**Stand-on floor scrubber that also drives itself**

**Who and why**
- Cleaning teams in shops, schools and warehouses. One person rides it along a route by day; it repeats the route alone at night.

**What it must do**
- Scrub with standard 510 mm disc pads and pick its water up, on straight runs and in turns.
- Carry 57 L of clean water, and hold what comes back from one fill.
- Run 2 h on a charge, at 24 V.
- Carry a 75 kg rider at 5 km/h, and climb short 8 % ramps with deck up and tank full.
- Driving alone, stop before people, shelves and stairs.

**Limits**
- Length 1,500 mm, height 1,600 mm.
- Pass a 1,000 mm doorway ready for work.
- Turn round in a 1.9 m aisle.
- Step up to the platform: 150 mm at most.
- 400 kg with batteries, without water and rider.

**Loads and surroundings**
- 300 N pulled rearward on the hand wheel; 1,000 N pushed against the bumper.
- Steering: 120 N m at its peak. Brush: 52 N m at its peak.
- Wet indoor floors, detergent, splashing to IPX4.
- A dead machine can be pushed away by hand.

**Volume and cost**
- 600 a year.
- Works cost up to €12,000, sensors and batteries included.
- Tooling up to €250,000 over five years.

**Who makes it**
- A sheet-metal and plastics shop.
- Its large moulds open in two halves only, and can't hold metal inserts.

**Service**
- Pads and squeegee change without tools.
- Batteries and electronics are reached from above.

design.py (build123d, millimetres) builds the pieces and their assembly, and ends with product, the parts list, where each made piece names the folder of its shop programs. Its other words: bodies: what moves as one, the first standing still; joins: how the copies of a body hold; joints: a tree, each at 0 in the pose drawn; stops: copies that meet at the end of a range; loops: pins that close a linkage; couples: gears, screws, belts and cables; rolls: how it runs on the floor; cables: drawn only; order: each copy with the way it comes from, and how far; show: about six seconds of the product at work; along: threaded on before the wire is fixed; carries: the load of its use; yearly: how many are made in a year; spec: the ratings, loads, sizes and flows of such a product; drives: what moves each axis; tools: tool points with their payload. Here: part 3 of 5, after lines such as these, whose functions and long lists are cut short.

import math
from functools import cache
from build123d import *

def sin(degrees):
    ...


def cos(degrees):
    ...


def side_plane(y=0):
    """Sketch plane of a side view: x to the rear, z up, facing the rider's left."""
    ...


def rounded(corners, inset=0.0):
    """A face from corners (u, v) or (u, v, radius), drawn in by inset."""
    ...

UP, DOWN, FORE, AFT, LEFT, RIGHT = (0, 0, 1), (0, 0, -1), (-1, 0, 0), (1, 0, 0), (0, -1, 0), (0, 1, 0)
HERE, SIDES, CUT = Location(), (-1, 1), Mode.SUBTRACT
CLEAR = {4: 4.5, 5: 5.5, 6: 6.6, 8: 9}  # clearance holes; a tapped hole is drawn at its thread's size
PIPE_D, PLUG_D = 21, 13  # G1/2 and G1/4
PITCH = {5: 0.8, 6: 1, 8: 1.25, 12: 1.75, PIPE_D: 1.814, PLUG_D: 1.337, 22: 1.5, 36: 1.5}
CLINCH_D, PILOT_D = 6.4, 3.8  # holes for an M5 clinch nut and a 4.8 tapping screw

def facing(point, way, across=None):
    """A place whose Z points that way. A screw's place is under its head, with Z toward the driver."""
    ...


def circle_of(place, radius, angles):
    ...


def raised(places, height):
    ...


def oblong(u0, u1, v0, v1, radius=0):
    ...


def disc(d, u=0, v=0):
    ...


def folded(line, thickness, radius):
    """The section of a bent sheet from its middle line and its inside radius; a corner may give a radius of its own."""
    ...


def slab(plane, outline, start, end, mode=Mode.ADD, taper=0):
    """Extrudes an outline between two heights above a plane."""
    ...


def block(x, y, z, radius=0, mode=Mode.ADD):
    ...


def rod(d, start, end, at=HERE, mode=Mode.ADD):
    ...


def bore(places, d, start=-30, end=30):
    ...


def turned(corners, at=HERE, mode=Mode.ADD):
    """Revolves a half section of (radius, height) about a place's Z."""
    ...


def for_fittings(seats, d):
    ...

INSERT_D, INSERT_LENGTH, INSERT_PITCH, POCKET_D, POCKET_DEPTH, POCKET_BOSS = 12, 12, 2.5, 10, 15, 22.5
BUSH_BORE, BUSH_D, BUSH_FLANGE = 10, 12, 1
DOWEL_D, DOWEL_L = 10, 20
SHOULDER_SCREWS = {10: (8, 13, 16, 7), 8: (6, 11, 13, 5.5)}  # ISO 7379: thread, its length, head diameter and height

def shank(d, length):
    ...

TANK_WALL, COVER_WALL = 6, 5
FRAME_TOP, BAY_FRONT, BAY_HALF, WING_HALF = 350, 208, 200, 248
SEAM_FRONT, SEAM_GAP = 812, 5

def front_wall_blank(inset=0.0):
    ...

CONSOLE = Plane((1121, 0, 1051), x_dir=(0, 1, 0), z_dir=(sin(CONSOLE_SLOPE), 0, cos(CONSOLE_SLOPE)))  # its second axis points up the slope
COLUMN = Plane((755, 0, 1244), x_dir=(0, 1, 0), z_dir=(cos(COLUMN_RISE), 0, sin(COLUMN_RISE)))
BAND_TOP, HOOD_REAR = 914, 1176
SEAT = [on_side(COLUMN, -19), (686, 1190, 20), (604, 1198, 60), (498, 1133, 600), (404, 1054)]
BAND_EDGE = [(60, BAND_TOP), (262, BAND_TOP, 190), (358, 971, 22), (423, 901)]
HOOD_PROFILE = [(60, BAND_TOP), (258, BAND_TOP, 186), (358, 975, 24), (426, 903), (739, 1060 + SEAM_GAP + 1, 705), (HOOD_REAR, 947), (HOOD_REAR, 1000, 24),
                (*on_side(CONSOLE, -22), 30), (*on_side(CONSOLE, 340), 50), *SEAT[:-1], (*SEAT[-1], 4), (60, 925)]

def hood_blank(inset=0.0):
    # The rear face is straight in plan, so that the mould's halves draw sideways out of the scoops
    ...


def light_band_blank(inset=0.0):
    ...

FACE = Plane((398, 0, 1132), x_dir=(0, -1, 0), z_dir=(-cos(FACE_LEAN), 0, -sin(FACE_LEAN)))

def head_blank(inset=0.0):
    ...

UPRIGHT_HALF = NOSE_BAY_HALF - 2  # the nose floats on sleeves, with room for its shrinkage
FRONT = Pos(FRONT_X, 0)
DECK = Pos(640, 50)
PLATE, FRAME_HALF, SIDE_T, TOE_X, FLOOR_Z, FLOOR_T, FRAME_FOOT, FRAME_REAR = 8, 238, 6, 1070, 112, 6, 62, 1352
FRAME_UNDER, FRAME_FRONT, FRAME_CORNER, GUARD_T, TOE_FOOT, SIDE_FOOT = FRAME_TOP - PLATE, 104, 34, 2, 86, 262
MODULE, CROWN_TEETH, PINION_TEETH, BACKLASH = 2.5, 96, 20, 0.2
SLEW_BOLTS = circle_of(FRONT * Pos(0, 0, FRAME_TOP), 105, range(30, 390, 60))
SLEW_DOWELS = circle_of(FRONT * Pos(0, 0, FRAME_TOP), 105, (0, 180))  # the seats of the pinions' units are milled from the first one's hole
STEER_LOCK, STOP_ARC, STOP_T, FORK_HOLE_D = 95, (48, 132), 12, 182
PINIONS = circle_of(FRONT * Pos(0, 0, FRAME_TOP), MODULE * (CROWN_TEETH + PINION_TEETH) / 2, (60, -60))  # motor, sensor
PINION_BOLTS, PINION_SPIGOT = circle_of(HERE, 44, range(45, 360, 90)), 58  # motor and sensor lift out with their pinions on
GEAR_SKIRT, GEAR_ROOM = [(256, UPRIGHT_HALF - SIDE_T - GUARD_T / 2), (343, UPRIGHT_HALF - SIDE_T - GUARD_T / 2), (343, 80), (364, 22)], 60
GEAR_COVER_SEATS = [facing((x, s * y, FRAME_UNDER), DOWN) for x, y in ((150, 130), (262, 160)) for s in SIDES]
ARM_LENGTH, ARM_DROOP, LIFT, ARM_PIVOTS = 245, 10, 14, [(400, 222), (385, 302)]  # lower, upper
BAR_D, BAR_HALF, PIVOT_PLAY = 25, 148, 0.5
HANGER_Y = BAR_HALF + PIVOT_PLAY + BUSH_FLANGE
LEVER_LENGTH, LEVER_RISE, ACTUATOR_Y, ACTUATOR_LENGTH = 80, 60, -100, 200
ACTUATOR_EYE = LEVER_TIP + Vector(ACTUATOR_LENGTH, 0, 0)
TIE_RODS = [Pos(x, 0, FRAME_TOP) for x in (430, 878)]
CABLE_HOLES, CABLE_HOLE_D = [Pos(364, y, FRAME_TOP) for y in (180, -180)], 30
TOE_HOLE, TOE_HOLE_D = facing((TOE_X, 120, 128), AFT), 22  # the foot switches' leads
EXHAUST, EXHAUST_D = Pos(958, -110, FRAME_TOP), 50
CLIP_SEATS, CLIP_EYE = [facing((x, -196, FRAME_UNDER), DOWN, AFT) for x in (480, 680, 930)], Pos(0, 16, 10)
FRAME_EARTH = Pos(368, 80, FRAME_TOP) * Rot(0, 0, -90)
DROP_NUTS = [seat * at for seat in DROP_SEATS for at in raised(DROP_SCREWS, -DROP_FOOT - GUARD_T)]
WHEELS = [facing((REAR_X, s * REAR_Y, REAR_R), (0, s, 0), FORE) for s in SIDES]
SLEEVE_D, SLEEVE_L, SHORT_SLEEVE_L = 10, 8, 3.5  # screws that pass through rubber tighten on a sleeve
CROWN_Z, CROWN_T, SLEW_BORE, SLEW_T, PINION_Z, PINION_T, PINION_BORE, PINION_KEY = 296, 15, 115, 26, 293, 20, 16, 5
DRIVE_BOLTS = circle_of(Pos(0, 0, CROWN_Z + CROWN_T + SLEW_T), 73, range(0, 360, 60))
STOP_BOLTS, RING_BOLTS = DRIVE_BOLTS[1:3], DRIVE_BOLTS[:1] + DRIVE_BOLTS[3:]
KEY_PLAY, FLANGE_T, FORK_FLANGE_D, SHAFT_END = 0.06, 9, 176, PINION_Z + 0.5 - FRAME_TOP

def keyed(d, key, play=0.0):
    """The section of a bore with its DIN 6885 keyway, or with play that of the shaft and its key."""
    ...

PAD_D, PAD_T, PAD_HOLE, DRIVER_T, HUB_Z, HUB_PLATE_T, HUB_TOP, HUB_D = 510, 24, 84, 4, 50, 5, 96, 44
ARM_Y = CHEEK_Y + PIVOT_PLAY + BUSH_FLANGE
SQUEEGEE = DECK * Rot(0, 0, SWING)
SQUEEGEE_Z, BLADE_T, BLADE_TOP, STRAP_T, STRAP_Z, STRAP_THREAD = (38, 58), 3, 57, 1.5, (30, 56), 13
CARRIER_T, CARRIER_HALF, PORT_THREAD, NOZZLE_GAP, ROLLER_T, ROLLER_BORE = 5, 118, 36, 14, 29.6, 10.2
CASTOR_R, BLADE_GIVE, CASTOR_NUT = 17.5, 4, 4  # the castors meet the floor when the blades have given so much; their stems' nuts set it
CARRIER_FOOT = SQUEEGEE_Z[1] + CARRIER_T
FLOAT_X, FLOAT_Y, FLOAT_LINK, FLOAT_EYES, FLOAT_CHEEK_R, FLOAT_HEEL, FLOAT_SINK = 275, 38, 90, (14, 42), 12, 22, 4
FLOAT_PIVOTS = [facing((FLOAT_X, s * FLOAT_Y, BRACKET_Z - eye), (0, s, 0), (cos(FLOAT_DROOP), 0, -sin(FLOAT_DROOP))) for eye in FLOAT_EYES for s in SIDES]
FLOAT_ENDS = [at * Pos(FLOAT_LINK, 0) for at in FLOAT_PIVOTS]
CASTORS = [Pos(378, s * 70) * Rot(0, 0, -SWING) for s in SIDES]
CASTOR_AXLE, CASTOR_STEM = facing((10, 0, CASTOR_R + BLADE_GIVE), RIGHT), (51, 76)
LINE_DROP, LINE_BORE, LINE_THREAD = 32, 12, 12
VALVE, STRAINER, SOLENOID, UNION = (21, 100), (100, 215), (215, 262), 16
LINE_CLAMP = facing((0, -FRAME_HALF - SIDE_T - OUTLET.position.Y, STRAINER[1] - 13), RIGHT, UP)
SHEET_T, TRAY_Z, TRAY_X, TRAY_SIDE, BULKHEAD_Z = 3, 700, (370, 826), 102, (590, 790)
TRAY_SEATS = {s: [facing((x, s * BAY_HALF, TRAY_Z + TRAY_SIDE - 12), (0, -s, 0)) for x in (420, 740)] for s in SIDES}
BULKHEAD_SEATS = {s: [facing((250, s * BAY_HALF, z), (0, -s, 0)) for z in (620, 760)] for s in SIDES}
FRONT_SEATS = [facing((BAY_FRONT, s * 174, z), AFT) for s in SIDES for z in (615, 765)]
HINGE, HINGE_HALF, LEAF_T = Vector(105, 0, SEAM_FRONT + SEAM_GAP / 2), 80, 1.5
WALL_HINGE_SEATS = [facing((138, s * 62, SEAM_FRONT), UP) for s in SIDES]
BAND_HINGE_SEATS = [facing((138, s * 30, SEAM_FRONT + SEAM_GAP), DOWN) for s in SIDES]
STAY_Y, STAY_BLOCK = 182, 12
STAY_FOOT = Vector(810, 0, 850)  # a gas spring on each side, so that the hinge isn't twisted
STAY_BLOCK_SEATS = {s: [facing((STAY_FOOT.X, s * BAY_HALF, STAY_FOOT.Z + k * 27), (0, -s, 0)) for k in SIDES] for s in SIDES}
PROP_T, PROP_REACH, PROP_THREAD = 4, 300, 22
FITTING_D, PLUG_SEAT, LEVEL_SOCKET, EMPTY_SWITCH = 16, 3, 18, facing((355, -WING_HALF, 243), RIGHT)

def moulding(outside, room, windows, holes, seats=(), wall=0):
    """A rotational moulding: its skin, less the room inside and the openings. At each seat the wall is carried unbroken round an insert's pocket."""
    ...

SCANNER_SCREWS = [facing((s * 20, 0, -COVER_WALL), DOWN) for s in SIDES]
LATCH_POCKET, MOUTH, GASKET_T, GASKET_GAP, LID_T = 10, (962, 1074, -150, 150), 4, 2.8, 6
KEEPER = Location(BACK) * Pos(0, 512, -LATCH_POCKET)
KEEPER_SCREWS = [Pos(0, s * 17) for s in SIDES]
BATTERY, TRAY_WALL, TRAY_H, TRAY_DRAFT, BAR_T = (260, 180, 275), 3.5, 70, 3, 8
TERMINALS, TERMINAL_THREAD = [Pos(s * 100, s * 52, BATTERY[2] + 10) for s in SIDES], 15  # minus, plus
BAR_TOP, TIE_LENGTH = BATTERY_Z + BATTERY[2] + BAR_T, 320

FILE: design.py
def make_battery_bar():
    with BuildPart() as bar:
        block((410, 898), (-20, 20), (BAR_TOP - BAR_T, BAR_TOP), 10)
        bore(TIE_RODS, CLEAR[8], 0, 400)
    return bar.part


@cache
def make_tie_rod():
    with BuildPart() as tie:
        turned([*shank(8, TIE_LENGTH), (0, 0)])
    return tie.part


def on_tray(x, y, turn=0):
    return Pos(x, y, TRAY_Z + SHEET_T) * Rot(0, 0, turn)


def on_bulkhead(y, rise=0):
    return facing((BAY_FRONT + SHEET_T, y, sum(BULKHEAD_Z) / 2 + rise), AFT, UP)


# Length between the feet, width, height, cooling fins, places
UNITS = {"Navigation computer": (150, 150, 58, 11, [on_tray(465, -105)]),
         "Traction controller": (140, 95, 48, 0, [on_tray(460, 40)]),
         "Steering controller": (120, 75, 36, 0, [on_tray(450, 142)]),
         "Safety controller": (100, 70, 45, 0, [on_tray(632, -145)]),
         "Converter": (100, 62, 32, 5, [on_tray(632, -72)]),
         "Contactor": (56, 44, 66, 0, [on_tray(x, 142, 90) for x in (575, 630)]),
         "Power relay": (40, 36, 40, 0, [on_tray(685, 142, 90)]),
         "Main contactor": (80, 60, 76, 0, [on_tray(790, y, 90) for y in (12, 130)]),
         "Main fuse": (70, 26, 30, 0, [on_tray(738, 136, 90)]),
         "Fuse block": (110, 44, 30, 0, [on_tray(728, -116, 90)]),
         "Battery plug": (104, 60, 34, 0, [on_tray(790, -118, 90)]),
         "Charger": (130, 180, 62, 13, [on_bulkhead(62)]),
         "Dosing pump": (60, 40, 50, 0, [on_bulkhead(-60, -46)]),
         "Horn": (50, 44, 30, 0, [on_bulkhead(-60, 50)]),
         "Detergent cartridge": (150, 70, 80, 0, [on_bulkhead(-124)])}
MAINS_INLET = Pos(UNITS["Charger"][0] / 2 - 16, -56, UNITS["Charger"][2]) * Rot(0, 0, 90)  # IEC 60320 C14, facing aft under its cap
INLET_SHAPE = rounded([(-12.3, -8.3), (12.3, -8.3), (12.3, 3.3), (7.3, 8.3), (-7.3, 8.3), (-12.3, 3.3)])
UNIT_FOOT = 4
BOARD, BOARD_SIZE, BOARD_T, STANDOFF_D, STANDOFF_H = Pos(638, 30, TRAY_Z + 10), (136, 84), 1.6, 4.2, 10
BOARD_SCREWS = [Pos(a * (BOARD_SIZE[0] / 2 - 5), b * (BOARD_SIZE[1] / 2 - 5)) for a in SIDES for b in SIDES]
BOARD_COVER = on_tray(BOARD.position.X, BOARD.position.Y)
BOARD_COVER_SCREWS = [Pos(s * (BOARD_SIZE[0] / 2 + 15), 0, GUARD_T) for s in SIDES]


def unit_screws(name):
    return [Pos(s * (UNITS[name][0] / 2 + 7), 0, UNIT_FOOT) for s in SIDES]


def screws_of(names):
    return [at * screw for name in names for at in UNITS[name][-1] for screw in unit_screws(name)]


ON_BULKHEAD = ["Charger", "Dosing pump", "Horn", "Detergent cartridge"]
ON_TRAY = [name for name in UNITS if name not in ON_BULKHEAD]
TRAY_EARTH, BULKHEAD_EARTH = on_tray(538, 140, 90), on_bulkhead(174)
TRAY_NUTS, BULKHEAD_NUTS = ([*raised(screws_of(names), -UNIT_FOOT - SHEET_T), earth * Pos(0, 0, -SHEET_T)] for names, earth in ((ON_TRAY, TRAY_EARTH), (ON_BULKHEAD, BULKHEAD_EARTH)))
TRAY_NUTS += raised([BOARD_COVER * at for at in BOARD_COVER_SCREWS], -GUARD_T - SHEET_T)
FRONT_WALL_INSERTS, FRONT_WALL_HOLES = [*WALL_HINGE_SEATS, *FRONT_SEATS], for_fittings(BULKHEAD_NUTS, 12)


def make_front_wall():
    return moulding(front_wall_blank(), front_wall_blank(TANK_WALL), [], FRONT_WALL_HOLES, FRONT_WALL_INSERTS, TANK_WALL)


@cache
def make_unit(name):
    """A boxed unit on two feet, with its keyed socket on top."""
    length, width, height, fins, _ = UNITS[name]
    with BuildPart() as unit:
        block((-length / 2, length / 2), (-width / 2, width / 2), (0, height), 5)
        block((-length / 2 - 14, length / 2 + 14), (-min(width / 2, 30), min(width / 2, 30)), (0, UNIT_FOOT), 5)
        for k in range(fins):
            y = (k - (fins - 1) / 2) * (width - 12) / fins
            block((-length / 2, length / 2 - 32), (y - 3, y + 3), (height - 12, height), mode=CUT)
        slab(Pos(length / 2 - 16, 0), rounded([(-9, -11), (9, -11), (9, 6), (4, 11), (-9, 11)]), height - 8, height, CUT)
        bore(unit_screws(name), CLEAR[5], -UNIT_FOOT, 0)
        if name == "Charger":
            slab(MAINS_INLET, INLET_SHAPE, -16.5, 0, CUT)
    return unit.part


def make_inlet_cap():
    with BuildPart() as cap:
        slab(MAINS_INLET, oblong(-19, 24, -14, 14, 5), 0, 5)
        slab(MAINS_INLET, INLET_SHAPE, -4, 0)
    return cap.part

def make_board_cover():
    """A roof against drips; the leads leave by its open ends."""
    with BuildPart() as cover:
        side, foot, roof = BOARD_SIZE[0] / 2 + 4, GUARD_T / 2, 68
        half = [(side + 19, foot), (side, foot), (side, roof)]
        slab(side_plane(), folded([*half, *((-x, z) for x, z in half[::-1])], GUARD_T, GUARD_T), -BOARD_SIZE[1] / 2 - 8, BOARD_SIZE[1] / 2 + 8)
        bore(BOARD_COVER_SCREWS, CLEAR[5], -3, 1)
    return cover.part


def make_electronics_tray():
    """It is built and tested on the bench, and comes out whole for a change of batteries: its four screws lie above all that stands on it.
    Its tall sides spring to the walls."""
    with BuildPart() as tray:
        side, floor, top = BAY_HALF - SHEET_T / 2, TRAY_Z + SHEET_T / 2, TRAY_Z + TRAY_SIDE
        slab(Plane.YZ, folded([(-side, top), (-side, floor), (side, floor), (side, top)], SHEET_T, SHEET_T), *TRAY_X)
        bore([*TRAY_SEATS[-1], *TRAY_SEATS[1]], CLEAR[6], -1, 5)
        bore(TRAY_NUTS, CLINCH_D)
        bore([BOARD * at for at in BOARD_SCREWS], STANDOFF_D)
    return tray.part


def make_bulkhead():
    with BuildPart() as bulkhead:
        side, web = BAY_HALF - SHEET_T / 2, BAY_FRONT + SHEET_T / 2
        slab(Plane.XY, folded([(270, -side), (web, -side), (web, side), (270, side)], SHEET_T, SHEET_T), *BULKHEAD_Z)
        bore([*BULKHEAD_SEATS[-1], *BULKHEAD_SEATS[1]], CLEAR[6], -1, 5)
        bore(FRONT_SEATS, CLEAR[6], -1, 5)
        bore(BULKHEAD_NUTS, CLINCH_D)
    return bulkhead.part


def make_main_board():
    with BuildPart() as board:
        block((-BOARD_SIZE[0] / 2, BOARD_SIZE[0] / 2), (-BOARD_SIZE[1] / 2, BOARD_SIZE[1] / 2), (0, BOARD_T))
        bore(BOARD_SCREWS, 3.2)
    return board.part


@cache
def make_standoff():
    with BuildPart() as standoff:
        rod(STANDOFF_D, 0, STANDOFF_H)
        bore(HERE, 3)
    return standoff.part


# ---------------------------------------------------------------- hood with band, head, console and hand wheel
def along(a, b, share, y):
    """A place on the line between two corners of a side view, facing to the right of its run."""
    run = Vector(b[0] - a[0], 0, b[1] - a[1])
    return facing(Vector(a[0], y, a[1]) + run * share, (run.Z, 0, -run.X), run)


BAND_SEATS = [facing((206, y, BAND_TOP), DOWN, AFT) for y in (-40, 0, 40)]
BAND_TIES, BAND_GAP, BAND_SPACER = [along(BAND_EDGE[2], BAND_EDGE[3], 0.42, s * 80) * Rot(180, 0, 0) for s in SIDES], 3.1, 3
HEAD_SEATS = [along(*pair, share, s * y) for pair, share, y in (((SEAT[4], SEAT[3]), 0.36, 130), ((SEAT[2], SEAT[1]), 0.6, 120)) for s in SIDES]
HEAD_LEAD = along(SEAT[3], SEAT[2], 0.6, 0)
TIE_WINDOWS = [(Plane(along(SEAT[2], SEAT[1], 0.6, s * 80) * Rot(180, 0, 0)).offset(1), oblong(-22, 22, -14, 14, 8), 9) for s in SIDES]  # under the head, in line with the band's ties
STAY_BRACKETS, STAY_DROP, STAY_T = {s: along(HOOD_PROFILE[3], HOOD_PROFILE[4], 0.11, s * STAY_Y) * Rot(0, 0, 90 - 90 * s) for s in SIDES}, 28, 6
STAY_BRACKET_SCREWS = [Pos(s * 19, 18) for s in SIDES]
STAY_HEAD = (STAY_BRACKETS[1] * Pos(0, STAY_Y, STAY_DROP)).position
STAY_OPEN, STAY_SHUT = 585, (STAY_FOOT - STAY_HEAD).length
BUFFER_HOLE, BUFFERS = 9, [along(HOOD_PROFILE[4], HOOD_PROFILE[5], 0.82, s * 263) for s in SIDES]
GUIDE_PEG_D = 36  # two pegs drop between the side walls, and take what the rider pushes sideways
GUIDE_PEGS = [along(HOOD_PROFILE[4], HOOD_PROFILE[5], 0.64, s * (WING_HALF - GUIDE_PEG_D / 2)) for s in SIDES]
LATCH = facing((HOOD_REAR, 0, 968), AFT, RIGHT)
LATCH_SCREWS, LATCH_PIN = [Pos(s * 13, 17) for s in SIDES], facing((0, 0, 13), AFT)
STOP_BUTTON, BUTTON_THREAD, BUTTON_HOLE = facing((812, 216.2, 1112), (0.15, 0.99, 0.03)), 22, 22.5
PANEL_T, PANEL = 4, Location(CONSOLE) * Pos(0, 0, GASKET_GAP)  # it lies on a foam gasket
PANEL_OUTLINE = rounded([(-193, 6, 10), (193, 6, 10), (193, 321, 24), (-193, 321, 24)])
PANEL_SCREWS, PANEL_FOOT_SCREWS = [Pos(s * 128, 258) for s in SIDES], [facing((s * 110, 22, 0), DOWN) for s in SIDES]  # the lower two come from inside the hood
BUTTONS = [Pos(s * 172, v, PANEL_T) for s in SIDES for v in (264, 295)]  # horn and power on the left, forward and reverse on the right
KNOB = Pos(141, 299, PANEL_T)
SCREEN_SCREWS = [facing((s * 155, v, 0), DOWN) for s in SIDES for v in (45, 210)]
UNDERSIDE = Plane((0, 0, 872), x_dir=(cos(4), 0, sin(4)), z_dir=(sin(4), 0, -cos(4)))
CONSOLE_WINDOWS = [oblong(-165, 165, 34, 228, 6), oblong(-187.5, -156.5, 248, 311, 15), rounded([(156.5, 248, 15), (187.5, 248, 15), (187.5, 315, 16), (125.5, 315, 15), (125.5, 283, 15), (156.5, 283, 7)])]
HOOD_WINDOWS = [(UNDERSIDE, oblong(446, 1085, -140, 140, 30), 98), *((CONSOLE.offset(1), window, 8) for window in CONSOLE_WINDOWS), (Plane(STOP_BUTTON).offset(6), disc(45), 6), *TIE_WINDOWS]
HOOD_INSERTS = [*BAND_SEATS, *(Location(CONSOLE) * at for at in PANEL_SCREWS), *GUIDE_PEGS, *(STAY_BRACKETS[s] * at for s in SIDES for at in STAY_BRACKET_SCREWS), *(LATCH * at for at in LATCH_SCREWS)]
HOOD_HOLES = [*for_fittings(BUFFERS, BUFFER_HOLE), *((at * Rot(180, 0, 0), CLEAR[6], 8) for at in (*HEAD_SEATS, *raised(BAND_TIES, BAND_GAP))),
              *((Location(CONSOLE) * Pos(at.position), CLEAR[5], 8) for at in PANEL_FOOT_SCREWS), (HEAD_LEAD * Rot(180, 0, 0), 25, 8), (STOP_BUTTON, BUTTON_HOLE, 9)]


def make_hood():
    return moulding(hood_blank(), hood_blank(COVER_WALL), HOOD_WINDOWS, HOOD_HOLES, HOOD_INSERTS, COVER_WALL)


BAND_WINDOWS = [(Plane((0, 0, 812), x_dir=AFT, z_dir=DOWN), oblong(172, 236, -140, 140, 16), 22)]
BAND_INSERTS, BAND_HOLES = [*BAND_HINGE_SEATS, *BAND_TIES], [(at * Rot(180, 0, 0), CLEAR[6], 8) for at in BAND_SEATS]


def make_light_band():
    return moulding(light_band_blank(), light_band_blank(COVER_WALL), BAND_WINDOWS, BAND_HOLES, BAND_INSERTS, COVER_WALL)


def make_light_bar():
    # Lights the band from inside
    with BuildPart() as bar:
        block((-10, 10), (-75, 75), (0, 3), 3)
        for y in (-60, -20, 20, 60):
            turned([(0, 3), (7, 3), (7, 11, 6), (0, 11)], Pos(0, y))
        bore([Pos(0, at.position.Y) for at in BAND_SEATS], CLEAR[6])
    return bar.part


def hinge_leaf(z, knuckles, eye, own, other):
    with BuildPart() as leaf:
        pin = facing(HINGE, RIGHT)
        block((HINGE.X + 5, 154), (-HINGE_HALF, HINGE_HALF), (z, z + LEAF_T))
        for y in knuckles:
            rod(7, y - 15.8, y + 15.8, pin)
            block((HINGE.X, HINGE.X + 5), (y - 15.8, y + 15.8), (z, z + LEAF_T))
        bore(pin, eye, -HINGE_HALF, HINGE_HALF)
        bore(own, CLEAR[6])
        bore(other, 14)
    return leaf.part


def make_fixed_leaf():
    return hinge_leaf(SEAM_FRONT, (-64, 0, 64), 4, WALL_HINGE_SEATS, BAND_HINGE_SEATS)


def make_moving_leaf():
    return hinge_leaf(SEAM_FRONT + SEAM_GAP - LEAF_T, (-32, 32), 4.1, BAND_HINGE_SEATS, WALL_HINGE_SEATS)


def make_hinge_pin():
    with BuildPart() as pin:
        turned([*shank(4, 2 * HINGE_HALF), (3.5, 0), (3.5, 2, 1), (0, 2)])
    return pin.part


@cache
def make_stay_block():
    with BuildPart() as piece:
        slab(side_plane(BAY_HALF), oblong(STAY_FOOT.X - 14, STAY_FOOT.X + 14, STAY_FOOT.Z - 41, STAY_FOOT.Z + 41, 12), 0, STAY_BLOCK)
        bore(STAY_BLOCK_SEATS[1], CLEAR[6])
        bore(facing(STAY_FOOT, RIGHT), 6, 0, BAY_HALF)
    return piece.part


@cache
def make_stay_bracket():
    with BuildPart() as bracket:
        lug = STAY_Y - BAY_HALF + STAY_BLOCK - STAY_T / 2
        slab(Plane.YZ, folded([(32, STAY_T / 2), (lug, STAY_T / 2), (lug, STAY_DROP + 12)], STAY_T, STAY_T), -32, 32)
        bore(STAY_BRACKET_SCREWS, CLEAR[6], 0, STAY_T)
        # The middle thread is the gas spring's; the one nearer the hinge takes the prop, on either side of the machine
        bore([facing((x, 0, STAY_DROP), LEFT) for x in (-PROP_THREAD, 0, PROP_THREAD)], 6)
    return bracket.part


@cache
def make_hood_prop():
    """For a battery change it swings up on its front screw, and its rear screw locks it to the open hood's stay bracket."""
    with BuildPart() as prop:
        slab(Plane.XY, oblong(-9, PROP_REACH + 12, -9, 9, 8), 0, PROP_T)
        bore(HERE, CLEAR[6])
        slab(Plane.XY, oblong(PROP_REACH - 6, PROP_REACH + 6, -CLEAR[6] / 2, CLEAR[6] / 2, 3.2), 0, PROP_T, CUT)
    return prop.part


def stay_eye(z):
    rod(16, -5, 5, facing((0, 0, z), RIGHT))
    bore(facing((0, 0, z), RIGHT), 8.1)


@cache
def make_stay_tube():
    with BuildPart() as tube:
        rod(8, 7, 20)
        turned([(0, 20), (9, 20), (9, 300), (4.05, 300), (4.05, 290), (7.5, 290), (7.5, 24), (0, 24)])
        stay_eye(0)
    return tube.part


@cache
def make_stay_rod():
    with BuildPart() as ram:
        piston = 290 - (STAY_OPEN - STAY_SHUT)
        rod(8, piston, STAY_SHUT - 7)
        rod(14.9, piston - 10, piston)
        stay_eye(STAY_SHUT)
    return ram.part


@cache
def make_buffer():
    with BuildPart() as buffer:
        turned([*shank(BUFFER_HOLE + 1, 10)[:3], (BUFFER_HOLE / 2 + 0.5, -6), (BUFFER_HOLE / 2 + 0.2, -5.5), (BUFFER_HOLE / 2 + 0.2, 0), (8, 0), (7, 6, 1), (0, 6)])
    return buffer.part


@cache
def make_guide_peg():
    with BuildPart() as peg:
        r = GUIDE_PEG_D / 2
        turned([*shank(6, 10), (r, 0), (r, 18, 6), (r - 6, 30, 3), (0, 30)])
    return peg.part


def make_latch_base():
    with BuildPart() as base:
        block((-21, 21), (-8, 24), (0, 2), 4)
        for s in SIDES:
            slab(Plane.YZ, rounded([(-8, 2), (10, 2), (6, 19, 5), (-6, 19, 5)]), s * 18.5, s * 21)
        rod(5, -19, 19, LATCH_PIN)
        bore(LATCH_SCREWS, CLEAR[6])
    return base.part


def make_latch_strap():
    with BuildPart() as strap:
        peg = (LATCH.inverse() * KEEPER * Pos(0, 0, 30)).position.Y
        slab(Plane.YZ, rounded([(7, 6, 6), (7, 20, 6), (-14, 20, 8), (-24, 17), (peg - 12, 17), (peg - 26, 24, 2), (peg - 29, 18, 2), (peg - 16, 9), (-24, 9), (-14, 6, 8)]), -18, 18)
        bore(LATCH_PIN, 5.1)
        bore(Pos(0, peg + 0.8), 13)
    return strap.part


def make_latch_keeper():
    with BuildPart() as keeper:
        block((-11, 11), (-25, 25), (0, 3), 6)
        turned([(0, 3), (6, 3), (6, 35), (8, 37), (6, 41), (0, 41)])
        bore(KEEPER_SCREWS, CLEAR[6])
    return keeper.part


def make_stop_body():
    with BuildPart() as body:
        turned([(0, -45), (10, -45), (10, -14), (BUTTON_THREAD / 2, -14), (BUTTON_THREAD / 2, 0), (22, 0), (22, 2), (15, 3), (14.5, 12), (8.05, 12), (8.05, 3), (0, 3)])
    return body.part


def make_stop_head():
    with BuildPart() as head:
        turned([(0, 8), (8, 8), (8, 18), (20, 19), (20, 32, 8), (0, 33)])
    return head.part


def make_console_panel():
    with BuildPart() as panel:
        slab(Plane.XY, PANEL_OUTLINE, 0, PANEL_T)
        slab(Plane.XY, oblong(-142, 142, 38, 217, 8), 0, PANEL_T, CUT)
        bore([*SCREEN_SCREWS, *PANEL_FOOT_SCREWS], CLEAR[5])
        bore(PANEL_SCREWS, CLEAR[6])
        bore([*BUTTONS, KNOB], BUTTON_HOLE)
    return panel.part


def make_console_gasket():
    with BuildPart() as gasket:
        slab(Plane.XY, PANEL_OUTLINE, 0, GASKET_T)
        for window in CONSOLE_WINDOWS:
            slab(Plane.XY, window, 0, GASKET_T, CUT)
        bore([*PANEL_SCREWS, *PANEL_FOOT_SCREWS], CLEAR[6])
    return gasket.part


def make_touchscreen():
    with BuildPart() as screen:
        block((-189, 189), (10, 243), (PANEL_T, PANEL_T + 8), 8)
        block((-181, 181), (18, 235), (PANEL_T + 7.4, PANEL_T + 8), 3, CUT)
        block((-141, 141), (39, 216), (-24, PANEL_T), 8)
        bore([*SCREEN_SCREWS, *PANEL_FOOT_SCREWS], 5, -PANEL_T - 6.8, 0)
    return screen.part


@cache
def make_push_button():
    with BuildPart() as button:
        turned([*shank(BUTTON_THREAD, 28), (12.5, 0), (12, 2.5), (9.5, 2.5), (9.5, 1), (9, 1), (9, 3, 1), (0, 3)])
    return button.part


@cache
def make_ring_nut():
    with BuildPart() as nut:
        rod(29, 0, 4)
        bore(circle_of(HERE, 15, range(0, 360, 60)), 4)
        bore(HERE, BUTTON_THREAD)
    return nut.part


def make_selector_knob():
    with BuildPart() as knob:
        turned([*shank(BUTTON_THREAD, 28), (14, 0), (14, 8), (9, 10), (9, 16), (13, 17), (13, 34, 3), (0, 34)])
    return knob.part


VISOR, CAMERA_DEPTH, LENS_Y, COLUMN_T, COLUMN_FOOT = (-152, 152, -32, 32), 40, 109, 6, 4.5
CAMERA_SCREWS = [Pos(s * 44, -6, 5 - CAMERA_DEPTH) for s in SIDES]
FACE_SCREWS = [Pos(s * 98, -55) for s in SIDES]
COLUMN_SCREWS = [Pos(s * u, v) for s in SIDES for u, v in ((136, 40), (56, 1))]
SENSOR_SCREWS = circle_of(Pos(0, 0, COLUMN_T + COLUMN_FOOT), 36, (0, 90, 180))
COLUMN_LEAD, COLUMN_LEAD_D = Pos(-36, 44), 12
CAMERA_NUTS = [*raised(FACE_SCREWS, -COVER_WALL - SHEET_T), *raised(CAMERA_SCREWS, -5 - SHEET_T)]
HEAD_UNDERSIDE = Plane((440, 0, 1084), x_dir=(cos(35), 0, sin(35)), z_dir=(sin(35), 0, -cos(35)))
HEAD_WINDOWS = [(FACE.offset(1), oblong(*VISOR, 22), 9), (HEAD_UNDERSIDE.offset(3), oblong(14, 170, -110, 110, 8), 16)]
HEAD_HOLES = [*((Location(COLUMN) * at, CLEAR[6], 8) for at in COLUMN_SCREWS), (Location(COLUMN) * COLUMN_LEAD, 18, 8), *((Location(FACE) * at, CLEAR[5], 6) for at in FACE_SCREWS)]


def make_head():
    return moulding(head_blank(), head_blank(COVER_WALL), HEAD_WINDOWS, HEAD_HOLES, HEAD_SEATS, COVER_WALL)


@cache
def make_column_backer():
    """Two of these lie inside the head. The column plate is screwed to them through the wall, which so takes the rider's pull over their whole face"""
    with BuildPart() as backer:
        slab(Plane.XY, rounded([(44, -9, 5), (150, -9, 5), (150, 62, 10), (49, 62, 5)]), -COLUMN_T / 2, COLUMN_T / 2)
        bore([at for at in COLUMN_SCREWS if at.position.X > 0], 6)
    return backer.part


def make_camera_bracket():
    with BuildPart() as bracket:
        front, back, shelf = -COVER_WALL - SHEET_T / 2, -CAMERA_DEPTH - SHEET_T / 2, VISOR[2] - 4.5
        slab(Plane.YZ, folded([(-62, front), (shelf, front), (shelf, back), (8, back)], SHEET_T, SHEET_T), -106, 106)
        bore(CAMERA_NUTS, CLINCH_D, 0, SHEET_T)
    return bracket.part


def make_stereo_camera():
    with BuildPart() as camera:
        slab(Plane.XY, rounded([(u, v, 22) for u, v in ((VISOR[0], VISOR[2]), (VISOR[1], VISOR[2]), (VISOR[1], VISOR[3]), (VISOR[0], VISOR[3]))], 0.4), -CAMERA_DEPTH, -2)
        for s in SIDES:
            turned([(0, -16), (21, -16), (21, -11), (24, -11), (24, -8), (29, -2), (0, -2)], Pos(s * LENS_Y, 0), CUT)
            slab(Plane.XY, oblong(*sorted((s * 4, s * 74)), -28, 28, 3), -2, 5 - CAMERA_DEPTH, CUT, taper=20)
        turned([(0, 5 - CAMERA_DEPTH), (7, 5 - CAMERA_DEPTH), (7, -20, 2), (0, -20)], Pos(26, 4))
        bore(CAMERA_SCREWS, CLEAR[5], -10, 0)
    return camera.part


@cache
def make_camera_lens():
    with BuildPart() as lens:
        turned([(0, -16), (21, -16), (21, -12), (9, -6, 18), (0, -6)])
    return lens.part


def make_column_plate():
    with BuildPart() as plate:
        slab(Plane.XY, rounded([(-153, -13, 6), (153, -13, 6), (145, 62, 14), (-145, 62, 14)]), 0, COLUMN_T)
        for s in SIDES:
            slab(Plane.XY, oblong(*sorted((s * 48, s * 122)), 16, 30, 7), 0, COLUMN_T, CUT)
        bore(COLUMN_SCREWS, CLEAR[6])
        bore(SENSOR_SCREWS, 5)
        bore(COLUMN_LEAD, COLUMN_LEAD_D)
    return plate.part


WHEEL_R, GRIP_R, WHEEL_Z, WHEEL_HUB, WHEEL_NUT = 157, 13, 102, (52, 94), 72


def make_wheel_sensor():
    with BuildPart() as sensor:
        top = COLUMN_T + COLUMN_FOOT
        turned([(0, COLUMN_T), (43, COLUMN_T), (43, top), (29, top), (29, 50, 3), (10.05, 50), (10.05, 20), (0, 20)])
        block((-50, 50), (-50, -29.5), (0, top), mode=CUT)
        bore(SENSOR_SCREWS, CLEAR[5], -10, 0)
    return sensor.part


def make_wheel_shaft():
    with BuildPart() as shaft:
        rod(20, 20.1, WHEEL_HUB[0])
        slab(Plane.XY, keyed(PINION_BORE, PINION_KEY, KEY_PLAY), WHEEL_HUB[0], WHEEL_NUT - 0.5)
        rod(12, WHEEL_NUT - 0.5, 91)
    return shaft.part


def make_hand_wheel():
    with BuildPart() as wheel:
        revolve((Plane.XZ * disc(2 * GRIP_R, WHEEL_R, WHEEL_Z)).face(), Axis.Z)
        notches = [gap + k * 13 for gap in (90, 210, 330) for k in range(-3, 4)]
        bore([Rot(0, 0, a) * facing((WHEEL_R, 0, WHEEL_Z - GRIP_R - 9), AFT, DOWN) for a in notches], 23)
        turned([(0, WHEEL_HUB[0]), (30, WHEEL_HUB[0]), (38, 74, 10), (36, WHEEL_HUB[1], 3), (0, WHEEL_HUB[1])])
        for angle in (30, 150, 270):
            sections = [(20, 76, 22, 10), (100, 92, 18, 7), (WHEEL_R - 2, WHEEL_Z + 1, 20, 7)]
            add(Solid.make_loft([Rot(0, 0, angle) * Plane.YZ.offset(r).location * oblong(-w, w, z - t, z + t, 5).outer_wire() for r, z, w, t in sections], ruled=True))
        slab(Plane.XY, keyed(PINION_BORE, PINION_KEY), 0, WHEEL_NUT, CUT)
        bore(HERE, 36, WHEEL_NUT, WHEEL_Z)
        bore(HERE, 38, WHEEL_NUT, WHEEL_HUB[1] - 11)
    return wheel.part


def make_wheel_cap():
    with BuildPart() as cap:
        top = WHEEL_HUB[1]
        turned([(16.4, top - 15), (17.4, top - 15), (18.6, top - 11.6), (17.9, top - 11), (17.9, top), (32, top), (29, top + 11, 7), (0, top + 12), (0, top + 8), (16.4, top + 8)])
        for angle in (0, 90):
            slab(Rot(0, 0, angle), oblong(-20, 20, -8, 8), top - 15, top, CUT)
    return cap.part


# ---------------------------------------------------------------- pieces
PIECES, PLACES, BODIES, JOINS = {}, {}, {"frame": []}, []
STEEL, STAINLESS, ALUMINIUM = "mild steel S235", "stainless steel 304", "aluminium 5052-H32"
GREY, PALE, BLACK, PAINTED, YELLOW, RED = "#4d565e plastic", "#d0d3d6 plastic", "#1c1c1e plastic", "#1c1c1e paint", "#e6b80f", "#b5322d rubber"


def made(material, finish, *names):
    for name in names:
        PIECES[name] = {"folder": name.lower().replace(" ", "_"), "material": material, "finish": finish}


def thread(male, d, at, start, end):
    return {"male": male, "d": d, "pitch": PITCH[d], "from": list((at * Pos(0, 0, start)).position), "to": list((at * Pos(0, 0, end)).position)}


def tapped(places, d, start, end):
    return [thread(False, d, at, start, end) for at in places]


def bought(what, *parts):
    """A unit as it is sold, with its parts as (name, material, finish, grams) and their threads."""
    for name, material, finish, grams, *threads in parts:
        PIECES[name] = {"bought": what, "material": material, "finish": finish, "grams": grams, **({"threads": threads} if threads else {})}


made(STEEL, PAINTED, "Top plate", "Toe plate", "Platform", "Rear post", "Nose upright", "Wheel guard", "Gear skirt", "Gear cover", "Arm hanger", "Actuator lug", "Line lug", "Lift bar", "Lift arm", "Lift lever",
     "Deck plate", "Deck cheek", "Swing ring", "Roller arm", "Battery bar", "Stay block", "Stay bracket", "Hood prop", "Hose holder", "Camera bracket", "Hose cover", "Column backer")
made("structural steel S355", PAINTED, "Side plate", "Stub axle")
made(STEEL, "zinc steel", "Brush hub", "Hub plate", "Bearing spacer", "Bulkhead", "Steering stop")
made(STEEL, YELLOW + " paint", "Squeegee carrier", "Swing bracket", "Float cheek", "Float link")
made(STEEL, "#4d565e paint", "Column plate")
made("steel C45", "blackened steel", "Crown gear", "Pinion")
made(STAINLESS, "stainless steel", "Front strap", "Short strap", "Long strap")
made(ALUMINIUM, "aluminium", "Electronics tray", "Board cover")
made(ALUMINIUM, "#3a3c40 paint", "Squeegee body", "Console panel")
made("HDPE", GREY, "Left wall", "Right wall", "Front wall", "Nose", "Recovery tank", "Head")
made("HDPE", PALE, "Hood")
made("HDPE", "#eef0f2 plastic", "Light band")
made("HDPE", BLACK, "Deck housing", "Battery tray", "Standpipe")
made("PBT-GF30", "#36383c plastic", "Wheel hub")  # it doesn't swell on wet floors, so the bearings stay tight
made("ABS", "#36383c plastic", "Wheel cover")
made("PP", "#77797c plastic", "Pad driver")
made("acetal (POM)", BLACK, "Ring guide", "Guide roller")
made("rubber NR", "#a5a8a8 rubber", "Wheel tread")
made("rubber NR", RED, "Front blade", "Rear blade")
made("rubber EPDM", "black rubber", "Mat", "Flap", "Filler cap")
made("foam", "black foam", "Lid gasket", "Port gasket", "Console gasket")
made("acrylic", "clear", "Tank lid")
made("FR4", "green", "Main board")
# Cap screws are zinc-flake coated steel, the others blackened stainless. Each machine screw goes in with thread locker.
for size in ("M6x16", "M6x20", "M6x70", "M8x16", "M8x20", "M8x55", "M8x65"):
    PIECES[f"Screw {size} cap"] = {"bought": "ISO4762 " + size, "finish": "blackened steel"}
for standard in ("ISO7380 M3x6", "ISO7380 M5x6", "ISO7380 M5x10", "ISO7380 M5x16", "ISO7380 M6x12", "ISO7380 M6x16", "ISO7380 M6x20", "TAPPING 3.5x13", "TAPPING 4.8x25"):
    PIECES["Screw " + standard.split()[1]] = {"bought": standard, "material": STAINLESS, "finish": "blackened steel"}
for name, standard in (("Washer M6", "ISO7089 M6"), ("Washer M12", "ISO7089 M12"), ("Nut M8", "ISO7040 M8"), ("Nut M12", "ISO7040 M12"), ("Jam nut M8", "ISO4035 M8"), ("Clinch nut", "CLINCH M5"),
                       ("Tie rod", f"ROD M8x{TIE_LENGTH}"), ("Bearing inner", "BEARING 6204"), ("Bearing outer", "BEARING 6204"), ("Standoff", "STANDOFF M3x10"),
                       ("Dowel", f"ISO2338 {DOWEL_D}x{DOWEL_L}")):
    PIECES[name] = {"bought": standard}
for name, d, length, grams in (("Sleeve", SLEEVE_D, SLEEVE_L, 1), ("Short sleeve", SLEEVE_D, SHORT_SLEEVE_L, 0.4), ("Long sleeve", SLEEVE_D, GEAR_ROOM, 7.5), ("Band spacer", 18, BAND_SPACER, 1.8)):
    bought(f"distance sleeve 6.4 x {d} x {length}, aluminium", (name, "aluminium", "aluminium", grams))
for name, hole, wall, grams in (("Cable grommet", CABLE_HOLE_D, PLATE, 5), ("Toe grommet", TOE_HOLE_D, FLOOR_T, 3), ("Column grommet", COLUMN_LEAD_D, COLUMN_T, 1), ("Hose grommet", EXHAUST_D, PLATE, 8)):
    bought(f"open grommet, EPDM, groove {hole} x {wall}", (name, "rubber EPDM", "black rubber", grams))
    PIECES[name]["flexible"] = True
bought("screw-down cable clip 14, nylon", ("Cable clip", "PA6", BLACK, 3))
bought("tube cable lug 50 mm2, M8, tinned", ("Battery lug", "copper", "zinc steel", 28))
bought("earth lug 2.5 mm2, M5, toothed", ("Earth lug", "copper", "zinc steel", 2))
bought("large washer ISO7093 M6, 18 x 1.6", ("Wide washer M6", "zinc steel", "zinc steel", 2.8))
bought("heavy washer DIN 7349 M6, 17 x 3", ("Heavy washer M6", "zinc steel", "zinc steel", 4.6))
bought("large washer ISO7093 M8, 24 x 2", ("Wide washer M8", "zinc steel", "zinc steel", 6.2))
bought("self-tapping screw-in insert M6 for soft plastics, 12 x 12",
       ("Insert", "brass", "brass", 6.5, *tapped([HERE], 6, 0, -INSERT_LENGTH), {**thread(True, INSERT_D, HERE, 0, -INSERT_LENGTH), "pitch": -INSERT_PITCH}))
bought("flanged plain bush 10 x 12 x 7, flange 18, plastic", ("Bush", "filled pa6 with solid lubricant", "dark grey plastic", 0.56))
for name, d, length, grams in (("Pivot screw", 10, 10, 20), ("Long pivot screw", 10, 30, 33), ("Stay screw", 8, 12, 12)):
    size, reach = SHOULDER_SCREWS[d][:2]
    bought(f"shoulder screw {d} x {length}, M{size}, ISO 7379, 12.9", (name, "alloy steel 12.9", "blackened steel", grams, thread(True, size, HERE, 0, -reach)))
bought("six-lobe knob 40 with M8x20 stud", ("Squeegee knob", "pa6, glass-filled", YELLOW + " plastic", 30, thread(True, 8, HERE, 0, -20)))
bought("six-lobe knob 30 with M6x16 stud", ("Lid knob", "pa6, glass-filled", BLACK, 16, thread(True, 6, HERE, 0, -16)))
bought("hose tail G1/2 x 16", ("Hose tail", "PA6", BLACK, 12, thread(True, PIPE_D, HERE, 0, -12)))
bought("hose tail G1/2 x 16 with injection nipple 4 and check valve", ("Dosing tail", "PA6", BLACK, 20, thread(True, PIPE_D, HERE, 0, -LINE_THREAD)))
bought("hose tail M36x1.5 x 38, long shank", ("Suction nozzle", "PA6", BLACK, 36, thread(True, PORT_THREAD, HERE, 0, SQUEEGEE_Z[0] - SQUEEGEE_Z[1])))
bought("spin-weld hose tail 25", ("Balance tail", "HDPE", BLACK, 11))
bought("spin-weld hose tail 38", ("Drain tail", "HDPE", BLACK, 17))
bought("spin-weld hose tail 38 with fusion socket 40", ("Suction tail", "HDPE", BLACK, 52))
bought("socket-fusion elbow 40, PE", ("Inlet elbow", "HDPE", BLACK, 48))
bought("spin-weld boss G1/4", ("Drain boss", "HDPE", BLACK, 1, *tapped([HERE], PLUG_D, PLUG_SEAT, -TANK_WALL)))
bought("drain plug G1/4 with moulded-on seal", ("Drain plug", "PP", BLACK, 2.2, thread(True, PLUG_D, HERE, 0, -TANK_WALL - PLUG_SEAT)))
bought("capacitive level switch 5 V in a spin-weld PE well", ("Level switch", "HDPE", BLACK, 9))
bought("worm-drive hose clip 32 to 50, stainless", ("Hose clip", "stainless steel", "stainless steel", 22))
bought("pipe clamp 28 with M6 boss", ("Line clamp", "zinc steel", "zinc steel", 45, *tapped([LINE_CLAMP], 6, 0, -9.5)))
bought("drive lug 20 for disc brushes", ("Driver lug", "acetal (POM)", BLACK, 2.4))
bought("wheel drive gear motor 24 V 600 W, upright, 20.8:1, spring brake 8 N m with latching hand release and its switch, encoder, polyurethane tyre 220 x 70",
       ("Drive gearbox", "cast aluminium and steel", "#55585c paint", 7200, *tapped(DRIVE_BOLTS, 8, -CROWN_T - SLEW_T, -CROWN_T - SLEW_T - 15)), ("Traction motor", "steel", PAINTED, 6500),
       ("Traction brake", "steel", "zinc steel", 1100), ("Brake lever", "steel", "#c8323c paint", 60),
       ("Traction encoder", "PA6", BLACK, 90), ("Release switch", "PA6", BLACK, 15), ("Drive hub", "cast iron", "#55585c paint", 3600), ("Drive tyre", "polyurethane", "#a5a8a8 rubber", 1100))
bought("four-point slewing bearing 115 x 230 x 31, sealed, with two dowel holes", ("Slewing outer ring", "steel", "steel", 3100, *tapped([FRONT.inverse() * at for at in SLEW_BOLTS], 8, -PLATE, -PLATE - SLEW_T)),
       ("Slewing inner ring", "steel", "steel", 3000))
SHAFT_THREAD = tapped([HERE], 6, SHAFT_END, SHAFT_END + 16)
bought("planetary gear motor 24 V 150 W, 45:1, with encoder", ("Steering gearmotor", "steel", PAINTED, 3900), ("Steering shaft", "steel", "steel", 230, *SHAFT_THREAD))
bought("absolute multi-turn encoder, CAN, 24 V, heavy shaft", ("Angle sensor", "aluminium", "aluminium", 420), ("Sensor shaft", "stainless steel", "steel", 230, *SHAFT_THREAD))
bought("right-angle gear motor 24 V 450 W, 18:1, 157 rpm, sealed output", ("Brush gearbox", "cast aluminium and steel", "#55585c paint", 3400), ("Brush motor", "steel", PAINTED, 5600),
       ("Brush shaft", "steel", "steel", 370, *tapped([HERE], 8, HUB_Z + 0.5, HUB_Z + 24)))
bought("electric linear actuator 24 V, 1500 N, 6 mm/s, stroke 25, forked ends, end switches with signal outputs", ("Actuator", "aluminium and zinc", "aluminium", 700), ("Actuator rod", "stainless steel", "chrome", 260))
bought("floor pad 510 x 24, maroon", ("Pad", "nonwoven felt", "#5e1c28 felt", 380))
bought("snap-in centre lock for floor pads, 84", ("Pad lock", "PP", BLACK, 25))
bought("swivel castor 35, M8 stem", ("Castor fork", "stainless steel", "steel", 75, thread(True, 8, HERE, *CASTOR_STEM)), ("Castor wheel", "polyurethane", "#a5a8a8 rubber", 25))
bought("weld-on toggle latch with catch, stainless", ("Strap latch", "stainless steel", "stainless steel", 45))
SOCKETS = lambda span: [thread(False, PIPE_D, HERE, end, end + way * (LINE_THREAD + 1)) for end, way in zip(span, (1, -1))]
bought("weld-on tank elbow with G1/2 spigot", ("Outlet elbow", "HDPE", BLACK, 20, thread(True, PIPE_D, HERE, VALVE[0], VALVE[0] + LINE_THREAD)))
bought("single-union ball valve G1/2, PVC", ("Ball valve", "PVC", "white plastic", 75, SOCKETS(VALVE)[1]), ("Union nut", "brass", "brass", 60, SOCKETS(VALVE)[0]),
       ("Valve lever", "PVC", "#c8323c plastic", 18))
bought("in-line strainer G1/2 with clear bowl", ("Strainer head", "PP", BLACK, 70, *(thread(True, PIPE_D, HERE, end, end + way * LINE_THREAD) for end, way in zip(STRAINER, SIDES))),
       ("Strainer bowl", "PC", "clear", 18))
bought("solenoid valve G1/2, 24 V 8 W, direct-acting from 0 bar, normally closed", ("Solenoid valve", "PA6", BLACK, 150, *SOCKETS(SOLENOID)))
bought("sealed 6-way plug and socket with mounting clip", ("Harness plug", "PA6", "#9a9c9e plastic", 25))
bought("presence mat switch 262 x 470, two channels", ("Presence switch", "PVC", BLACK, 420))
bought("foot switch 24 V with return spring", ("Pedal base", "PA6", BLACK, 110), ("Pedal", "PA6", YELLOW + " plastic", 90))
bought("earthing chain 3 mm, four links", ("Static chain", "stainless steel", "steel", 12))
bought("weld-on tank elbow for 10 mm tube", ("Sight elbow", "HDPE", BLACK, 4))
bought("clip for 10 mm tube with M6 stud", ("Sight clip", "PA6", "#9a9c9e plastic", 3, thread(True, 6, HERE, 0, -10)))
for kind, what, grams, boot_grams in (("Depth", "time-of-flight depth sensor 24 V 3 W", 65, 8), ("Range", "ultrasonic range sensor 24 V", 16, 3), ("Drop", "infrared drop sensor 24 V", 14, 4)):
    bought(what + ", in its rubber boot", (kind + " sensor", "PC", "#0c0c0e plastic", grams), (kind + " boot", "rubber EPDM", "black rubber", boot_grams))
bought("infrared time-of-flight drop sensor 24 V, 1 m, safety output, on a slanted foot", ("Front drop sensor", "PC", "#0c0c0e plastic", 18))
bought("safety laser scanner 24 V 4 W, 275 degrees", ("Safety scanner", "aluminium", "#0c0c0e plastic", 300, *tapped(SCANNER_SCREWS, 5, -COVER_WALL, -COVER_WALL - 8)))
bought("navigation laser scanner 12 V 4 W with angle foot", ("Lidar base", "aluminium", "#b4b6b8 paint", 130), ("Lidar head", "PC", "#0c0c0e plastic", 60))
bought("three-stage tangential bypass blower 24 V 490 W, 145 mm", ("Blower", "steel and aluminium", "zinc steel", 3100))
bought("float shut-off with cage, 44 mm snap-in", ("Float cage", "PP", BLACK, 120), ("Float ball", "PP", "white plastic", 8))
bought("corrugated drain hose 38 mm with cuff and cap", ("Drain hose", "rubber EPDM", "black rubber", 380))
bought("AGM traction battery 6 V 255 Ah, M8 insert terminals", ("Battery", "lead and PP", "#3a3c40 plastic", 33750, *tapped(TERMINALS, 8, 0, -TERMINAL_THREAD)))

for name, what, material, finish, grams in (
        ("Navigation computer", "sealed fanless computer 12 V 40 W with inertial sensor, modem, isolated CAN and RS-485", "aluminium", "#26282c paint", 1500),
        ("Traction controller", "sealed DC motor controller 24 V 90 A with precharge, safe enable input and brake output, CAN", "aluminium", "aluminium", 650),
        ("Steering controller", "sealed DC servo controller 24 V 25 A, CAN", "aluminium", "aluminium", 350),
        ("Safety controller", "sealed two-channel safety controller 24 V", "PC", YELLOW + " plastic", 280),
        ("Converter", "isolated DC converter 18-36 V to 12 V 10 A, potted", "aluminium", "aluminium", 300),
        ("Contactor", "sealed DC contactor 24 V 100 A", "PA6", BLACK, 380),
        ("Main contactor", "sealed DC contactor 24 V 200 A with mirror contact", "PA6", BLACK, 720),
        ("Power relay", "sealed latching relay 24 V 30 A for a push button", "PA6", BLACK, 70),
        ("Main fuse", "covered fuse holder with 200 A strip fuse", "PA6", BLACK, 110),
        ("Fuse block", "covered split fuse block 32 V: two feeds, two maxi and six blade fuses, minus bar", "PA6", BLACK, 170),
        ("Battery plug", "battery disconnect plug and socket 250 A", "PC", "#c8323c plastic", 340),
        ("Horn", "electronic horn 24 V 0.3 A, 95 dB", "PA6", BLACK, 70),
        ("Dosing pump", "detergent dosing pump 24 V 5 W", "PA6", BLACK, 180),
        ("Detergent cartridge", "detergent cartridge 0.75 L with mounting tabs", "HDPE", "white plastic", 90)):
    bought(what, (name, material, finish, grams))
bought("onboard charger 100-240 V to 24 V 25 A, IP66, with fused and capped C14 inlet, thermal cut-out and drive-inhibit contact",
       ("Charger", "aluminium", "#26282c paint", 2600), ("Inlet cap", "rubber EPDM", "black rubber", 8))
bought("flush hinge 160 x 50 x 1.5 with knurled drive-in pin, black stainless", ("Fixed leaf", "stainless steel", PAINTED, 95), ("Moving leaf", "stainless steel", PAINTED, 88), ("Hinge pin", "stainless steel", PAINTED, 16))
bought("gas spring with eyes 8/18, stroke 250, length 585, 140 N", ("Stay tube", STEEL, PAINTED, 190), ("Stay rod", "steel C35", "chrome", 135))
bought("push-in rubber buffer 16 x 6", ("Buffer", "rubber EPDM", "black rubber", 2))
bought("tapered guide peg 36 x 30 with M6x10 stud", ("Guide peg", "PA6", BLACK, 34, thread(True, 6, HERE, 0, -10)))
bought("ring nut M22x1.5 for push buttons", ("Ring nut", "PA6", BLACK, 1.2, *tapped([HERE], BUTTON_THREAD, 4, 0)))
bought("cushion ring 22 x 30 x 4, EPDM", ("Button cushion", "rubber EPDM", "black rubber", 1.5))
bought("rubber draw latch 130 with stainless bracket", ("Latch base", "stainless steel", "stainless steel", 35), ("Latch strap", "rubber EPDM", "#2a2a2c rubber", 55))
bought("keeper for a rubber draw latch", ("Latch keeper", "PA6", BLACK, 10))
bought("LED bar 24 V 6 W", ("Light bar", "aluminium", "white plastic", 45))
bought("sealed mushroom stop button M22 with yellow collar, twist release, 2 NC, 24 V", ("Stop button body", "PA6", YELLOW + " plastic", 45, thread(True, BUTTON_THREAD, HERE, 0, -14)),
       ("Stop button", "PA6", "#d0281e plastic", 14))
bought("touchscreen 15 inch, 12 V 15 W, with its panel seal", ("Touchscreen", "glass and aluminium", "#101216 plastic", 1400, *tapped([*SCREEN_SCREWS, *PANEL_FOOT_SCREWS], 5, -PANEL_T, -PANEL_T - 6.8)))
bought("sealed lit push button 22 mm, 24 V", ("Push button", "stainless steel", "#8a8c90 paint", 22, thread(True, BUTTON_THREAD, HERE, 0, -12)))
bought("sealed rotary selector 22 mm, 24 V", ("Selector knob", "PA6", BLACK, 30, thread(True, BUTTON_THREAD, HERE, 0, -12)))
bought("stereo camera with depth module, 12 V 8 W", ("Stereo camera", "aluminium", "#151517 plastic", 620), ("Camera lens", "glass", "#1a2433 plastic", 40))
# Hand wheel and steered wheel are linked through the steering controller only
bought("steer-by-wire input sensor with friction brake, 24 V", ("Wheel sensor", "aluminium", PAINTED, 520), ("Wheel shaft", "steel", "steel", 120, thread(True, 12, HERE, WHEEL_NUT - 0.5, 91)))
bought("three-spoke steering wheel 340 mm, keyed hub", ("Hand wheel", "PP on steel", BLACK, 950))
bought("hub cap for a steering wheel, 64 mm", ("Wheel cap", "PP", BLACK, 22))


# ---------------------------------------------------------------- order of assembly
def put(body, name, places=HERE, way=None, travel=60, join=None, path=None):
    """Gives copies of a piece their places and their body, and returns their steps. Without a way, each comes down its own Z."""
    steps = {}
    for at in places if isinstance(places, list) else [places]:
        PLACES.setdefault(name, []).append(at)
        copy = f"{name}-{len(PLACES[name])}"
        BODIES.setdefault(body, []).append(copy)
        JOINS.extend([copy, other, join[-1]] for other in (join or [0])[:-1])
        steps.setdefault(tuple(round(c, 4) for c in way or Plane(at).z_dir), []).append(copy)
    return [{"put": copies, **({"path": path} if path else {"from": list(source), "travel": travel})} for source, copies in steps.items()]


def together(*steps):
    """The parts of one bought unit go in as one."""
    return [{**steps[0][0], "put": [copy for step in steps for part in step for copy in part["put"]]}]


def aside(name, way, travel, *steps, **words):
    """A group that is built first. Without a way, its travel is a list of moves."""
    return [{"group": name, "steps": in_turn(*steps)}, {"put": ["@" + name], **({"from": list(way), "travel": travel} if way else {"path": travel}), **words}]


def in_turn(*steps):
    return [step for some in steps for step in some]


def on(place, places):
    return [place * at for at in places]


def inserts(body, seats):
    return put(body, "Insert", seats, travel=20)


def clinch_nuts(body, seats, piece):
    return put(body, "Clinch nut", [at * Rot(180, 0, 0) for at in seats], travel=12, join=(piece + "-1", "press"))


def earthed(at):
    return in_turn(put("frame", "Earth lug", at, travel=30), put("frame", "Screw M5x6", at * Pos(0, 0, 1), travel=30))


def frame():
    weld = lambda *copies: (*copies, "weld")
    return in_turn(
        put("frame", "Top plate", travel=500),
        put("frame", "Arm hanger", [Pos(0, s * (HANGER_Y + PLATE / 2)) for s in SIDES], DOWN, 160, weld("Top plate-1")),
        put("frame", "Actuator lug", Pos(ACTUATOR_EYE), DOWN, 100, weld("Top plate-1")),
        *(put("frame", "Nose upright", Pos(0, s * (UPRIGHT_HALF - SIDE_T / 2)), (0, s, 0), 100, weld("Top plate-1")) for s in SIDES),
        put("frame", "Wheel guard", HERE, DOWN, 320, weld("Top plate-1", "Nose upright-1", "Nose upright-2")),
        put("frame", "Gear skirt", HERE, DOWN, 320, weld("Top plate-1")),
        *(put("frame", "Side plate", Pos(0, s * (FRAME_HALF + SIDE_T / 2)), (0, s, 0), 100, weld("Top plate-1")) for s in SIDES),
        put("frame", "Line lug", HERE, DOWN, 100, weld("Side plate-1")),
        put("frame", "Toe plate", HERE, AFT, 320, weld("Top plate-1", "Side plate-1", "Side plate-2")),
        put("frame", "Platform", HERE, AFT, 320, weld("Toe plate-1", "Side plate-1", "Side plate-2")),
        *(put("frame", "Rear post", facing((1340, s * FRAME_HALF, FLOOR_Z), (-s, 0, 0), (0, -s, 0)), UP, 200, weld("Platform-1", f"Side plate-{k + 1}")) for k, s in enumerate(SIDES)),
        *(put("frame", "Stub axle", at, join=weld(f"Side plate-{k + 1}")) for k, at in enumerate(WHEELS)),
        put("frame", "Tie rod", raised(TIE_RODS, TIE_LENGTH - PLATE - 12), travel=30), put("frame", "Nut M8", [at * facing((0, 0, -PLATE), DOWN) for at in TIE_RODS]),
        *(put("frame", "Bush", [facing((x, s * HANGER_Y, z), (0, -s, 0)) for x, z in ARM_PIVOTS], travel=20, join=(f"Arm hanger-{k + 1}", "press")) for k, s in enumerate(SIDES)),
        *(put("frame", name, at, join=(plate, "press")) for name, at, plate in (("Cable grommet", CABLE_HOLES, "Top plate-1"), ("Hose grommet", EXHAUST, "Top plate-1"), ("Toe grommet", TOE_HOLE, "Toe plate-1"))),
        clinch_nuts("frame", DROP_NUTS, "Wheel guard"), put("frame", "Cable clip", CLIP_SEATS), put("frame", "Screw M5x10", raised(CLIP_SEATS, 3)), earthed(FRAME_EARTH))


def steering():
    steps = aside("steered wheel", DOWN, 600,
                  together(*(put(body, name, FRONT) for body, name in (("fork", "Drive gearbox"), ("fork", "Traction motor"), ("fork", "Traction brake"), ("brake lever", "Brake lever"),
                                                                       ("fork", "Traction encoder"), ("fork", "Release switch"), ("drive wheel", "Drive hub"), ("drive wheel", "Drive tyre")))),
                  put("frame", "Gear cover", travel=300), put("frame", "Long sleeve", GEAR_COVER_SEATS, UP), put("fork", "Crown gear", FRONT, travel=280),
                  # The dowels are pressed into the loose bearing, with its outer ring on the anvil, so that the balls take no force
                  aside("slewing bearing", UP, 280, together(put("frame", "Slewing outer ring", FRONT), put("fork", "Slewing inner ring", FRONT)),
                        put("frame", "Dowel", raised(SLEW_DOWELS, -DOWEL_L), join=("Slewing outer ring-1", "press"))),
                  put("fork", "Screw M8x55 cap", on(FRONT, RING_BOLTS), travel=280),
                  put("fork", "Steering stop", FRONT, travel=280), put("fork", "Screw M8x65 cap", raised(on(FRONT, STOP_BOLTS), STOP_T), travel=280))
    steps += in_turn(put("frame", "Screw M8x20 cap", SLEW_BOLTS), put("frame", "Screw M6x70 cap", raised(GEAR_COVER_SEATS, GEAR_ROOM + GUARD_T), travel=220))
    for at, body, unit, shaft in zip(PINIONS, ("steering pinion", "sensor pinion"), ("Steering gearmotor", "Angle sensor"), ("Steering shaft", "Sensor shaft")):
        mesh = at * Rot(0, 0, 180 / PINION_TEETH)
        steps += aside(body, UP, 260, together(put("frame", unit, at), put(body, shaft, mesh)), put(body, "Pinion", mesh * Pos(0, 0, PINION_Z - FRAME_TOP), DOWN),
                       fastened(body, "Screw M6x16 cap", [at * facing((0, 0, PINION_Z - FRAME_TOP), DOWN)], "Wide washer M8", 2))
        steps += put("frame", "Screw M6x16 cap", raised(on(at, PINION_BOLTS), FLANGE_T), travel=260)
    return steps


def fastened(body, screw, seats, washer, thickness, path=None):
    return in_turn(put(body, washer, seats, path=path), put(body, screw, raised(seats, thickness), path=path))


def lift_frame(body, k):
    """Two arms welded on a cross bar; the lower pair has the actuator's lever."""
    x, z = ARM_PIVOTS[k]
    bar, droop = f"Lift bar-{k + 1}", (cos(ARM_DROOP), 0, -sin(ARM_DROOP))
    steps = put(body, "Lift bar", facing((x, 0, z), RIGHT), travel=320)
    arms = [facing((x, DECK.position.Y + s * (ARM_Y + PLATE / 2), z), (0, s, 0), droop) for s in SIDES]
    steps += put(body, "Lift arm", arms, travel=150, join=(bar, "weld"))
    if k == 0:
        steps += put(body, "Lift lever", facing((x, ACTUATOR_Y, z), LEFT, (cos(LEVER_RISE), 0, sin(LEVER_RISE))), travel=150, join=(bar, "weld"))
    for n, at in enumerate(arms):
        steps += put(body, "Bush", at * Pos(ARM_LENGTH, 0, -PLATE / 2) * Rot(180, 0, 0), travel=20, join=(f"Lift arm-{2 * k + n + 1}", "press"))
    return aside(body, UP, 300, steps)


def float_cheeks(body, pivot, z, way, plate):
    return put(body, "Float cheek", [SQUEEGEE * facing((pivot.position.X, s * FLOAT_Y, z), (0, s, 0), way) for s in SIDES], way, 70, (plate, "weld"))


def float_link(k):
    """The upper links go in heel first, the lower ones heel last."""
    body, eyes = f"float link {k + 1}", [SQUEEGEE * at * Pos(0, 0, PIVOT_PLAY + BUSH_FLANGE) for at in (FLOAT_PIVOTS[k], FLOAT_ENDS[k] * Rot(0, 0, 180))]
    return aside(body, Plane(eyes[0]).z_dir, 90, put(body, "Float link", eyes[k // 2]), put(body, "Bush", [at * Rot(180, 0, 0) for at in eyes], travel=20, join=(f"Float link-{k + 1}", "press")))


def carrier():
    castors = on(SQUEEGEE, CASTORS)
    return in_turn(
        aside("carrier", None, [list(Plane(SQUEEGEE).x_dir * 30), [0, 0, -150]], put("squeegee", "Squeegee carrier", SQUEEGEE), float_cheeks("squeegee", FLOAT_ENDS[0], CARRIER_FOOT, UP, "Squeegee carrier-1"),
              *(float_link(k) for k in range(len(FLOAT_PIVOTS))), put("squeegee", "Pivot screw", on(SQUEEGEE, FLOAT_ENDS), travel=90),
              *(aside(f"castor {k + 1}", DOWN, 60, together(put("squeegee", "Castor fork", at), put(f"castor {k + 1}", "Castor wheel", at)),
                      put("squeegee", "Jam nut M8", at * Pos(0, 0, SQUEEGEE_Z[1] - CASTOR_NUT))) for k, at in enumerate(castors)),
              put("squeegee", "Nut M8", raised(castors, CARRIER_FOOT))),
        put("swing ring", "Pivot screw", on(SQUEEGEE, FLOAT_PIVOTS), travel=90))
